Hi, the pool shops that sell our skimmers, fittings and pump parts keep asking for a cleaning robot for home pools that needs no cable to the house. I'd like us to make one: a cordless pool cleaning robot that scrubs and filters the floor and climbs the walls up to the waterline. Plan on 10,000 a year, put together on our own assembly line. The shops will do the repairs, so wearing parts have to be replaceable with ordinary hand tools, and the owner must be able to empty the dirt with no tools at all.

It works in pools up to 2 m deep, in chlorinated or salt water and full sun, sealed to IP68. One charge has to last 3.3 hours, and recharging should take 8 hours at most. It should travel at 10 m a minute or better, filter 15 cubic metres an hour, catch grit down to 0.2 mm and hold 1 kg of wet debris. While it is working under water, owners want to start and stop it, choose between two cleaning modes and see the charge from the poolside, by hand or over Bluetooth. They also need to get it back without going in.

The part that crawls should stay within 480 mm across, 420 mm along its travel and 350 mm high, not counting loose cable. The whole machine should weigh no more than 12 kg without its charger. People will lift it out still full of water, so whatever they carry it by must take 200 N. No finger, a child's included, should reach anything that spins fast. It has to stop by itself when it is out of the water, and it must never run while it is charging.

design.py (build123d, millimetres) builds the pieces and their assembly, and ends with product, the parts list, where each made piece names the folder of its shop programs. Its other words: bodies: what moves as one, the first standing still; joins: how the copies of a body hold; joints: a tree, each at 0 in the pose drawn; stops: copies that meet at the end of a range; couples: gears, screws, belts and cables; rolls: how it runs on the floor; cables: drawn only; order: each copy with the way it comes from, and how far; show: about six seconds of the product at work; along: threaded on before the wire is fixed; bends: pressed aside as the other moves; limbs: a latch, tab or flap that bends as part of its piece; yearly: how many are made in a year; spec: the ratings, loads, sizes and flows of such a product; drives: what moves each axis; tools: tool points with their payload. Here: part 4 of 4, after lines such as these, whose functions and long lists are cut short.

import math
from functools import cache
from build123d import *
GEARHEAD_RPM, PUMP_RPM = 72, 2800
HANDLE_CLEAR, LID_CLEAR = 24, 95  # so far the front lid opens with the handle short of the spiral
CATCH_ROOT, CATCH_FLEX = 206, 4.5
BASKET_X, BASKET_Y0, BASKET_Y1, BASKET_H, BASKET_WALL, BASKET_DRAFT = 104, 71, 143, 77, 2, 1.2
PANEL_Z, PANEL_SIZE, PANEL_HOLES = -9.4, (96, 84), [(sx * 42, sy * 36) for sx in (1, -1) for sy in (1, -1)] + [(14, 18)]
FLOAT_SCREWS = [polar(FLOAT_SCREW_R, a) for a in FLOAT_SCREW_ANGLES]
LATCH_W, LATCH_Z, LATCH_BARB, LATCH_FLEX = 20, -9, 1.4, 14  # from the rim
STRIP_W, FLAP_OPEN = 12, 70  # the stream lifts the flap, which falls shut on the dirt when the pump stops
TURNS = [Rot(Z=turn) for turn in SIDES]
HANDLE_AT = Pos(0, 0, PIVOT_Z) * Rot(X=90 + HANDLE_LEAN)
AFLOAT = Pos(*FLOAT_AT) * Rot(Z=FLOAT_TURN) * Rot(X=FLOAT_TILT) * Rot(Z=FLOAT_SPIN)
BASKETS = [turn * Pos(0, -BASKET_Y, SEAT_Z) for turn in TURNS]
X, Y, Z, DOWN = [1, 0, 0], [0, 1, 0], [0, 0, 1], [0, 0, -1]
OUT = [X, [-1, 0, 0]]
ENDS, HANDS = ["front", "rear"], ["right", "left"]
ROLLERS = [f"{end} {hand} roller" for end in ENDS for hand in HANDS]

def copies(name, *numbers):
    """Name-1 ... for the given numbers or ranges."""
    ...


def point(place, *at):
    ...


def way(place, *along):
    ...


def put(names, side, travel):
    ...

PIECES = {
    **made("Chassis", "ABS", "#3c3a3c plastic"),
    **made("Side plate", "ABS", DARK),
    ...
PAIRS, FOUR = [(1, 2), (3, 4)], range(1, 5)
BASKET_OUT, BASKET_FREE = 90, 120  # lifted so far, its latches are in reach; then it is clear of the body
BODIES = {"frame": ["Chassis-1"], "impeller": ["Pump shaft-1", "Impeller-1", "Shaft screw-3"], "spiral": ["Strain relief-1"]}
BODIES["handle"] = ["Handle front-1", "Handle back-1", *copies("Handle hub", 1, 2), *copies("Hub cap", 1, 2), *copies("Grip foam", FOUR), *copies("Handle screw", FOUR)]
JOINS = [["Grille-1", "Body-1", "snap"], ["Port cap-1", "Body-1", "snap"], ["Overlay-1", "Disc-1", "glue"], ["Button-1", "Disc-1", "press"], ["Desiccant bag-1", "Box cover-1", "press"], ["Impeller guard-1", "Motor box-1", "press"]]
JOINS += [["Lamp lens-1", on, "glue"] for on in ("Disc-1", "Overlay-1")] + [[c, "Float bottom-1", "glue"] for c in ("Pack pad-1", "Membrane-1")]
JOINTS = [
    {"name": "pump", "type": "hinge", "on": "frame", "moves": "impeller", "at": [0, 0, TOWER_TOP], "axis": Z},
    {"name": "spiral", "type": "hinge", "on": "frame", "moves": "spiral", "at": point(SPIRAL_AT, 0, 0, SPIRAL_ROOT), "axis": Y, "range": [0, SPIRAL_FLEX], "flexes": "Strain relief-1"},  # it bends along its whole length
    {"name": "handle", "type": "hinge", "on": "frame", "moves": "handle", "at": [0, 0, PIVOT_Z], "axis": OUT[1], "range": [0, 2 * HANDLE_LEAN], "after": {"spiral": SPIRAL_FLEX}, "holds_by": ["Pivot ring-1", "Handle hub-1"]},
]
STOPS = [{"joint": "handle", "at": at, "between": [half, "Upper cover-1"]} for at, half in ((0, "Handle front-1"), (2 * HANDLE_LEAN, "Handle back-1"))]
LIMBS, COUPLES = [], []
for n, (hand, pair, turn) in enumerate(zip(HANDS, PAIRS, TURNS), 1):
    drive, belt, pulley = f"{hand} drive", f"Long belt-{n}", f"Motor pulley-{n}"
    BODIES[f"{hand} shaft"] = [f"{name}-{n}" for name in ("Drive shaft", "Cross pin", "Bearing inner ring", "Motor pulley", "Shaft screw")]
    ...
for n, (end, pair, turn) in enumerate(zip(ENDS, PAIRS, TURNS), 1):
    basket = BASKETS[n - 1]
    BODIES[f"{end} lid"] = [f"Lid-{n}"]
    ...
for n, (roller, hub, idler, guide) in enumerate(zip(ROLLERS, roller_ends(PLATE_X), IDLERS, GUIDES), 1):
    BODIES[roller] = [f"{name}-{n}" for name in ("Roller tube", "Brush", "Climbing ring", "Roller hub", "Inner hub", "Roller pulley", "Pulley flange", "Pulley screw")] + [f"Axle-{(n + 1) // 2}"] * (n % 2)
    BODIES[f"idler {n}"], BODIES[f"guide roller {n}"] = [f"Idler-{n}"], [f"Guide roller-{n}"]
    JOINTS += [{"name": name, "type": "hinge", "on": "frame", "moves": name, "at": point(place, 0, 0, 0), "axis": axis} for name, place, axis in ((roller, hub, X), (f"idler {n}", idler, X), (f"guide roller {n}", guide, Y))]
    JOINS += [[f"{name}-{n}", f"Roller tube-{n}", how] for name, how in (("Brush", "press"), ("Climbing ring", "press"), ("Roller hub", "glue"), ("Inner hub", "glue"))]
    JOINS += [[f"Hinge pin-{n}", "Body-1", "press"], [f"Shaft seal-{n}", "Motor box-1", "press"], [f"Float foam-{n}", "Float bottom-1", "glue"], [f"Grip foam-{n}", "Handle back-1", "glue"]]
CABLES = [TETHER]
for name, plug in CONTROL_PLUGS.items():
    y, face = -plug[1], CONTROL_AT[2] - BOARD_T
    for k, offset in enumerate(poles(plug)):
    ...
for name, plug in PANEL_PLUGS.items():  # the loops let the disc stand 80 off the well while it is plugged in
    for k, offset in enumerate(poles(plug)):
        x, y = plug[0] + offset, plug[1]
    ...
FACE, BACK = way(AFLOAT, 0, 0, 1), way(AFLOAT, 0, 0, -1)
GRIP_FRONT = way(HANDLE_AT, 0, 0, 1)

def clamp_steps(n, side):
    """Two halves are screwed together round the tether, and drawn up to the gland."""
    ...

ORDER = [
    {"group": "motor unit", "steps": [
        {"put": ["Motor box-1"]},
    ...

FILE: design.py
for n, (end, pair, turn) in enumerate(zip(ENDS, PAIRS, TURNS), 1):
    halves = [{"group": ROLLERS[k - 1], "steps": [{"put": [f"Roller tube-{k}"]}, put(f"Inner hub-{k}", inward, 20), put(f"Roller hub-{k}", side, 25), put(f"Climbing ring-{k}", side, 65), put(f"Brush-{k}", inward, 125)]} for k, side, inward in zip(pair, OUT, OUT[::-1])]
    ORDER += [
        {"group": f"{end} roller", "steps": [*halves, {"put": [f"Axle-{n}"]}, *(put(f"@{ROLLERS[k - 1]}", side, 170) for k, side in zip(pair, OUT))]},
        put(f"@{end} roller", way(turn, 0, -1, 0), 90),
        {"group": f"{end} basket", "steps": [
            {"put": [f"Basket-{n}"]},
            put(f"Intake flap-{n}", Z, 90), put(f"Flap strip-{n}", Z, 90), put(copies("Flap screw", range(4 * n - 3, 4 * n + 1)), DOWN, 20),
            *({"put": [f"{name}-{k}"], "path": [[round(6 * v, 2) for v in way(turn * Rot(Z=a), -1, 0, 0)], [0, 0, 90]]} for name, angles in (("Side mesh", (90, 270)), ("End mesh", (0, 180))) for k, a in zip(pair, angles)),
            {"group": f"{end} basket cover", "steps": [{"put": [f"Basket cover-{n}"]}, put([f"End mesh-{k + 4}" for k in pair], DOWN, 25)]},
            put(f"@{end} basket cover", Z, 25),
        ]},
        put(f"@{end} basket", Z, 140), put(f"Lid-{n}", Z, 65),
    ]
for n, (pair, side, ends) in enumerate(zip(PAIRS, OUT, ((1, 3), (2, 4))), 1):
    four, six = range(4 * n - 3, 4 * n + 1), range(6 * n - 5, 6 * n + 1)
    ORDER += [
        put(copies("Hinge washer", pair), Z, 12), put(copies("Hinge pin", pair), side, 30),
        put(f"Side plate-{n}", side, 55), put(copies("Plate screw", six), side, 45), put(copies("Bush", ends), side, 45),
        put(copies("Roller pulley", ends), side, 30), put(f"Long belt-{n}", side, 30), put(f"Motor pulley-{n}", side, 30), put(f"Shaft screw-{n}", side, 30),
        put(copies("Pulley flange", ends), side, 20), put(copies("Pulley screw", ends), side, 30),
        *(step for k in pair for step in ({"group": f"tensioner {k}", "steps": [{"put": [f"Idler-{k}"]}, put(f"Eccentric-{k}", side, 20)]}, put(f"@tensioner {k}", side, 30))),
        put(copies("Idler screw", pair), side, 30), put(copies("Trim foam", pair), side, 35),
        {"group": f"lower cover {n}", "steps": [
            {"put": [f"Lower cover-{n}"]},
            put(copies("Guide roller", pair), side, 25),
            *(put(f"Guide pin-{k}", way(TURNS[n - 1], 0, s, 0), 32) for k, s in zip(pair, (1, -1))),
            put(copies("Bumper", pair), side, 40),
        ]},
        put(f"@lower cover {n}", side, 55), put(copies("Lower cover screw", four), side, 30),
        put(f"Upper cover-{n}", side, 55), put(copies("Upper cover screw", pair), side, 25),
    ]
ORDER += [
    {"group": "handle", "steps": [
        {"put": ["Handle back-1"]},
        put(copies("Grip foam", FOUR), GRIP_FRONT, 45), put(copies("Handle hub", 1, 2), GRIP_FRONT, 50),
        put("Handle front-1", GRIP_FRONT, 30), put(copies("Handle screw", FOUR), GRIP_FRONT, 35),
    ]},
    put("@handle", Z, 160),
    *({"group": f"pivot {n}", "steps": [{"put": [f"Pivot pin-{n}"]}, put(f"Pivot ring-{n}", inward, 30)]} for n, inward in enumerate(OUT[::-1], 1)),
    *(put(f"{name}{n}", side, travel) for name, travel in (("@pivot ", 50), ("Pivot screw-", 60), ("Hub cap-", 20)) for n, side in enumerate(OUT, 1)),
    {"group": "disc", "steps": [
        {"put": ["Disc-1"]},
        put("Lamp lens-1", BACK, 35), put("Button-1", BACK, 35), put("Overlay-1", FACE, 10),
        put(copies("Pin ring", 1, 2), FACE, 12), put(copies("Charge pin", 1, 2), FACE, 20), put(copies("Pin nut", 1, 2), BACK, 30), put(copies("Ring terminal", 1, 2), BACK, 30), put(copies("Pin nut", 3, 4), BACK, 30),
        put("Panel board-1", BACK, 30), put(copies("Panel screw", range(1, len(PANEL_HOLES) + 1)), BACK, 30), put("Well ring-1", BACK, 30),
    ]},
    {"group": "float", "steps": [
        {"put": ["Float bottom-1"]},
        put("Membrane-1", way(AFLOAT, 0, 1, 0), 10), put("Gland gasket-1", BACK, 70), put("Float gland-1", BACK, 80), put("Gland nut-2", FACE, 40), *clamp_steps(2, (FACE, 30)),
        put("Pack pad-1", FACE, 90), put("Battery pack-1", FACE, 90), put(copies("Float foam", FOUR), FACE, 65),
        put("@disc", FACE, 35), put("Float top-1", FACE, 45), put(copies("Float screw", range(1, len(FLOAT_SCREWS) + 1)), BACK, 70),
    ]},
    put("@float", X, 60),
]

product = {
    "name": "Cordless pool cleaning robot with battery float",
    "yearly": 10000,
    "pieces": PIECES,
    "bodies": BODIES,
    "joins": JOINS,
    "joints": JOINTS,
    "stops": STOPS,
    "limbs": LIMBS,
    "bends": [["Strain relief-1", half] for half in ("Handle back-1", "Handle front-1")],
    "couples": COUPLES,
    "rolls": {"along": [0, -1, 0], "wheels": [[roller, f"Climbing ring-{n}"] for n, roller in enumerate(ROLLERS, 1)], "driven_by": ROLLERS[0]},
    "drives": [
        *({"joint": f"{hand} drive", "by": [f"Drive motor-{n}", f"Drive shaft-{n}"], "rated": 1.2, "peak": 1.5, "speed": GEARHEAD_RPM * 6, "brake": False} for n, hand in enumerate(HANDS, 1)),
        {"joint": "pump", "by": ["Pump motor-1", "Pump shaft-1"], "rated": 0.15, "peak": 0.35, "speed": PUMP_RPM * 6, "brake": False},
    ],
    # The payload is wet debris. Water comes in by two slots in the floor, lifts the flaps, passes the mesh and leaves by the duct.
    "tools": [{"on": f"Basket-{n}", "at": point(place, 0, 0, BASKET_H / 2), "payload_kg": 0.5} for n, place in enumerate(BASKETS, 1)],
    "cables": CABLES,
    "order": ORDER,
    "show": [
        {"move": {"pump": 360, "front flap": FLAP_OPEN, "rear flap": FLAP_OPEN}, "seconds": 0.3, "steady": True},
        {"move": {"right drive": 540, "left drive": 540, "pump": 2520}, "seconds": 1.3, "steady": True},
        {"move": {"left drive": 270, "pump": 3600}, "seconds": 0.7, "steady": True},
        {"move": {"right drive": 0, "left drive": -270, "pump": 5760}, "seconds": 1.3, "steady": True},
        {"move": {"handle": HANDLE_CLEAR, "front flap": 0, "rear flap": 0, "front catch 1": CATCH_FLEX, "front catch 2": CATCH_FLEX}, "seconds": 0.5},
        {"move": {"front lid": LID_CLEAR}, "seconds": 0.9},
        {"move": {"front basket": BASKET_OUT}, "seconds": 0.8},
        {"move": {"front latch 1": LATCH_FLEX, "front latch 2": LATCH_FLEX}, "seconds": 0.2},
        {"move": {"front basket cover": 25}, "seconds": 0.4},
    ],
    "spec": {"grams": 10000, "volts": 25.9, "watts": 77, "ip": 68, "run_hours": 3.3, "loads": [{"on": "Handle back-1", "newtons": 200, "way": way(HANDLE_AT, 0, 1, 0)}]},
}
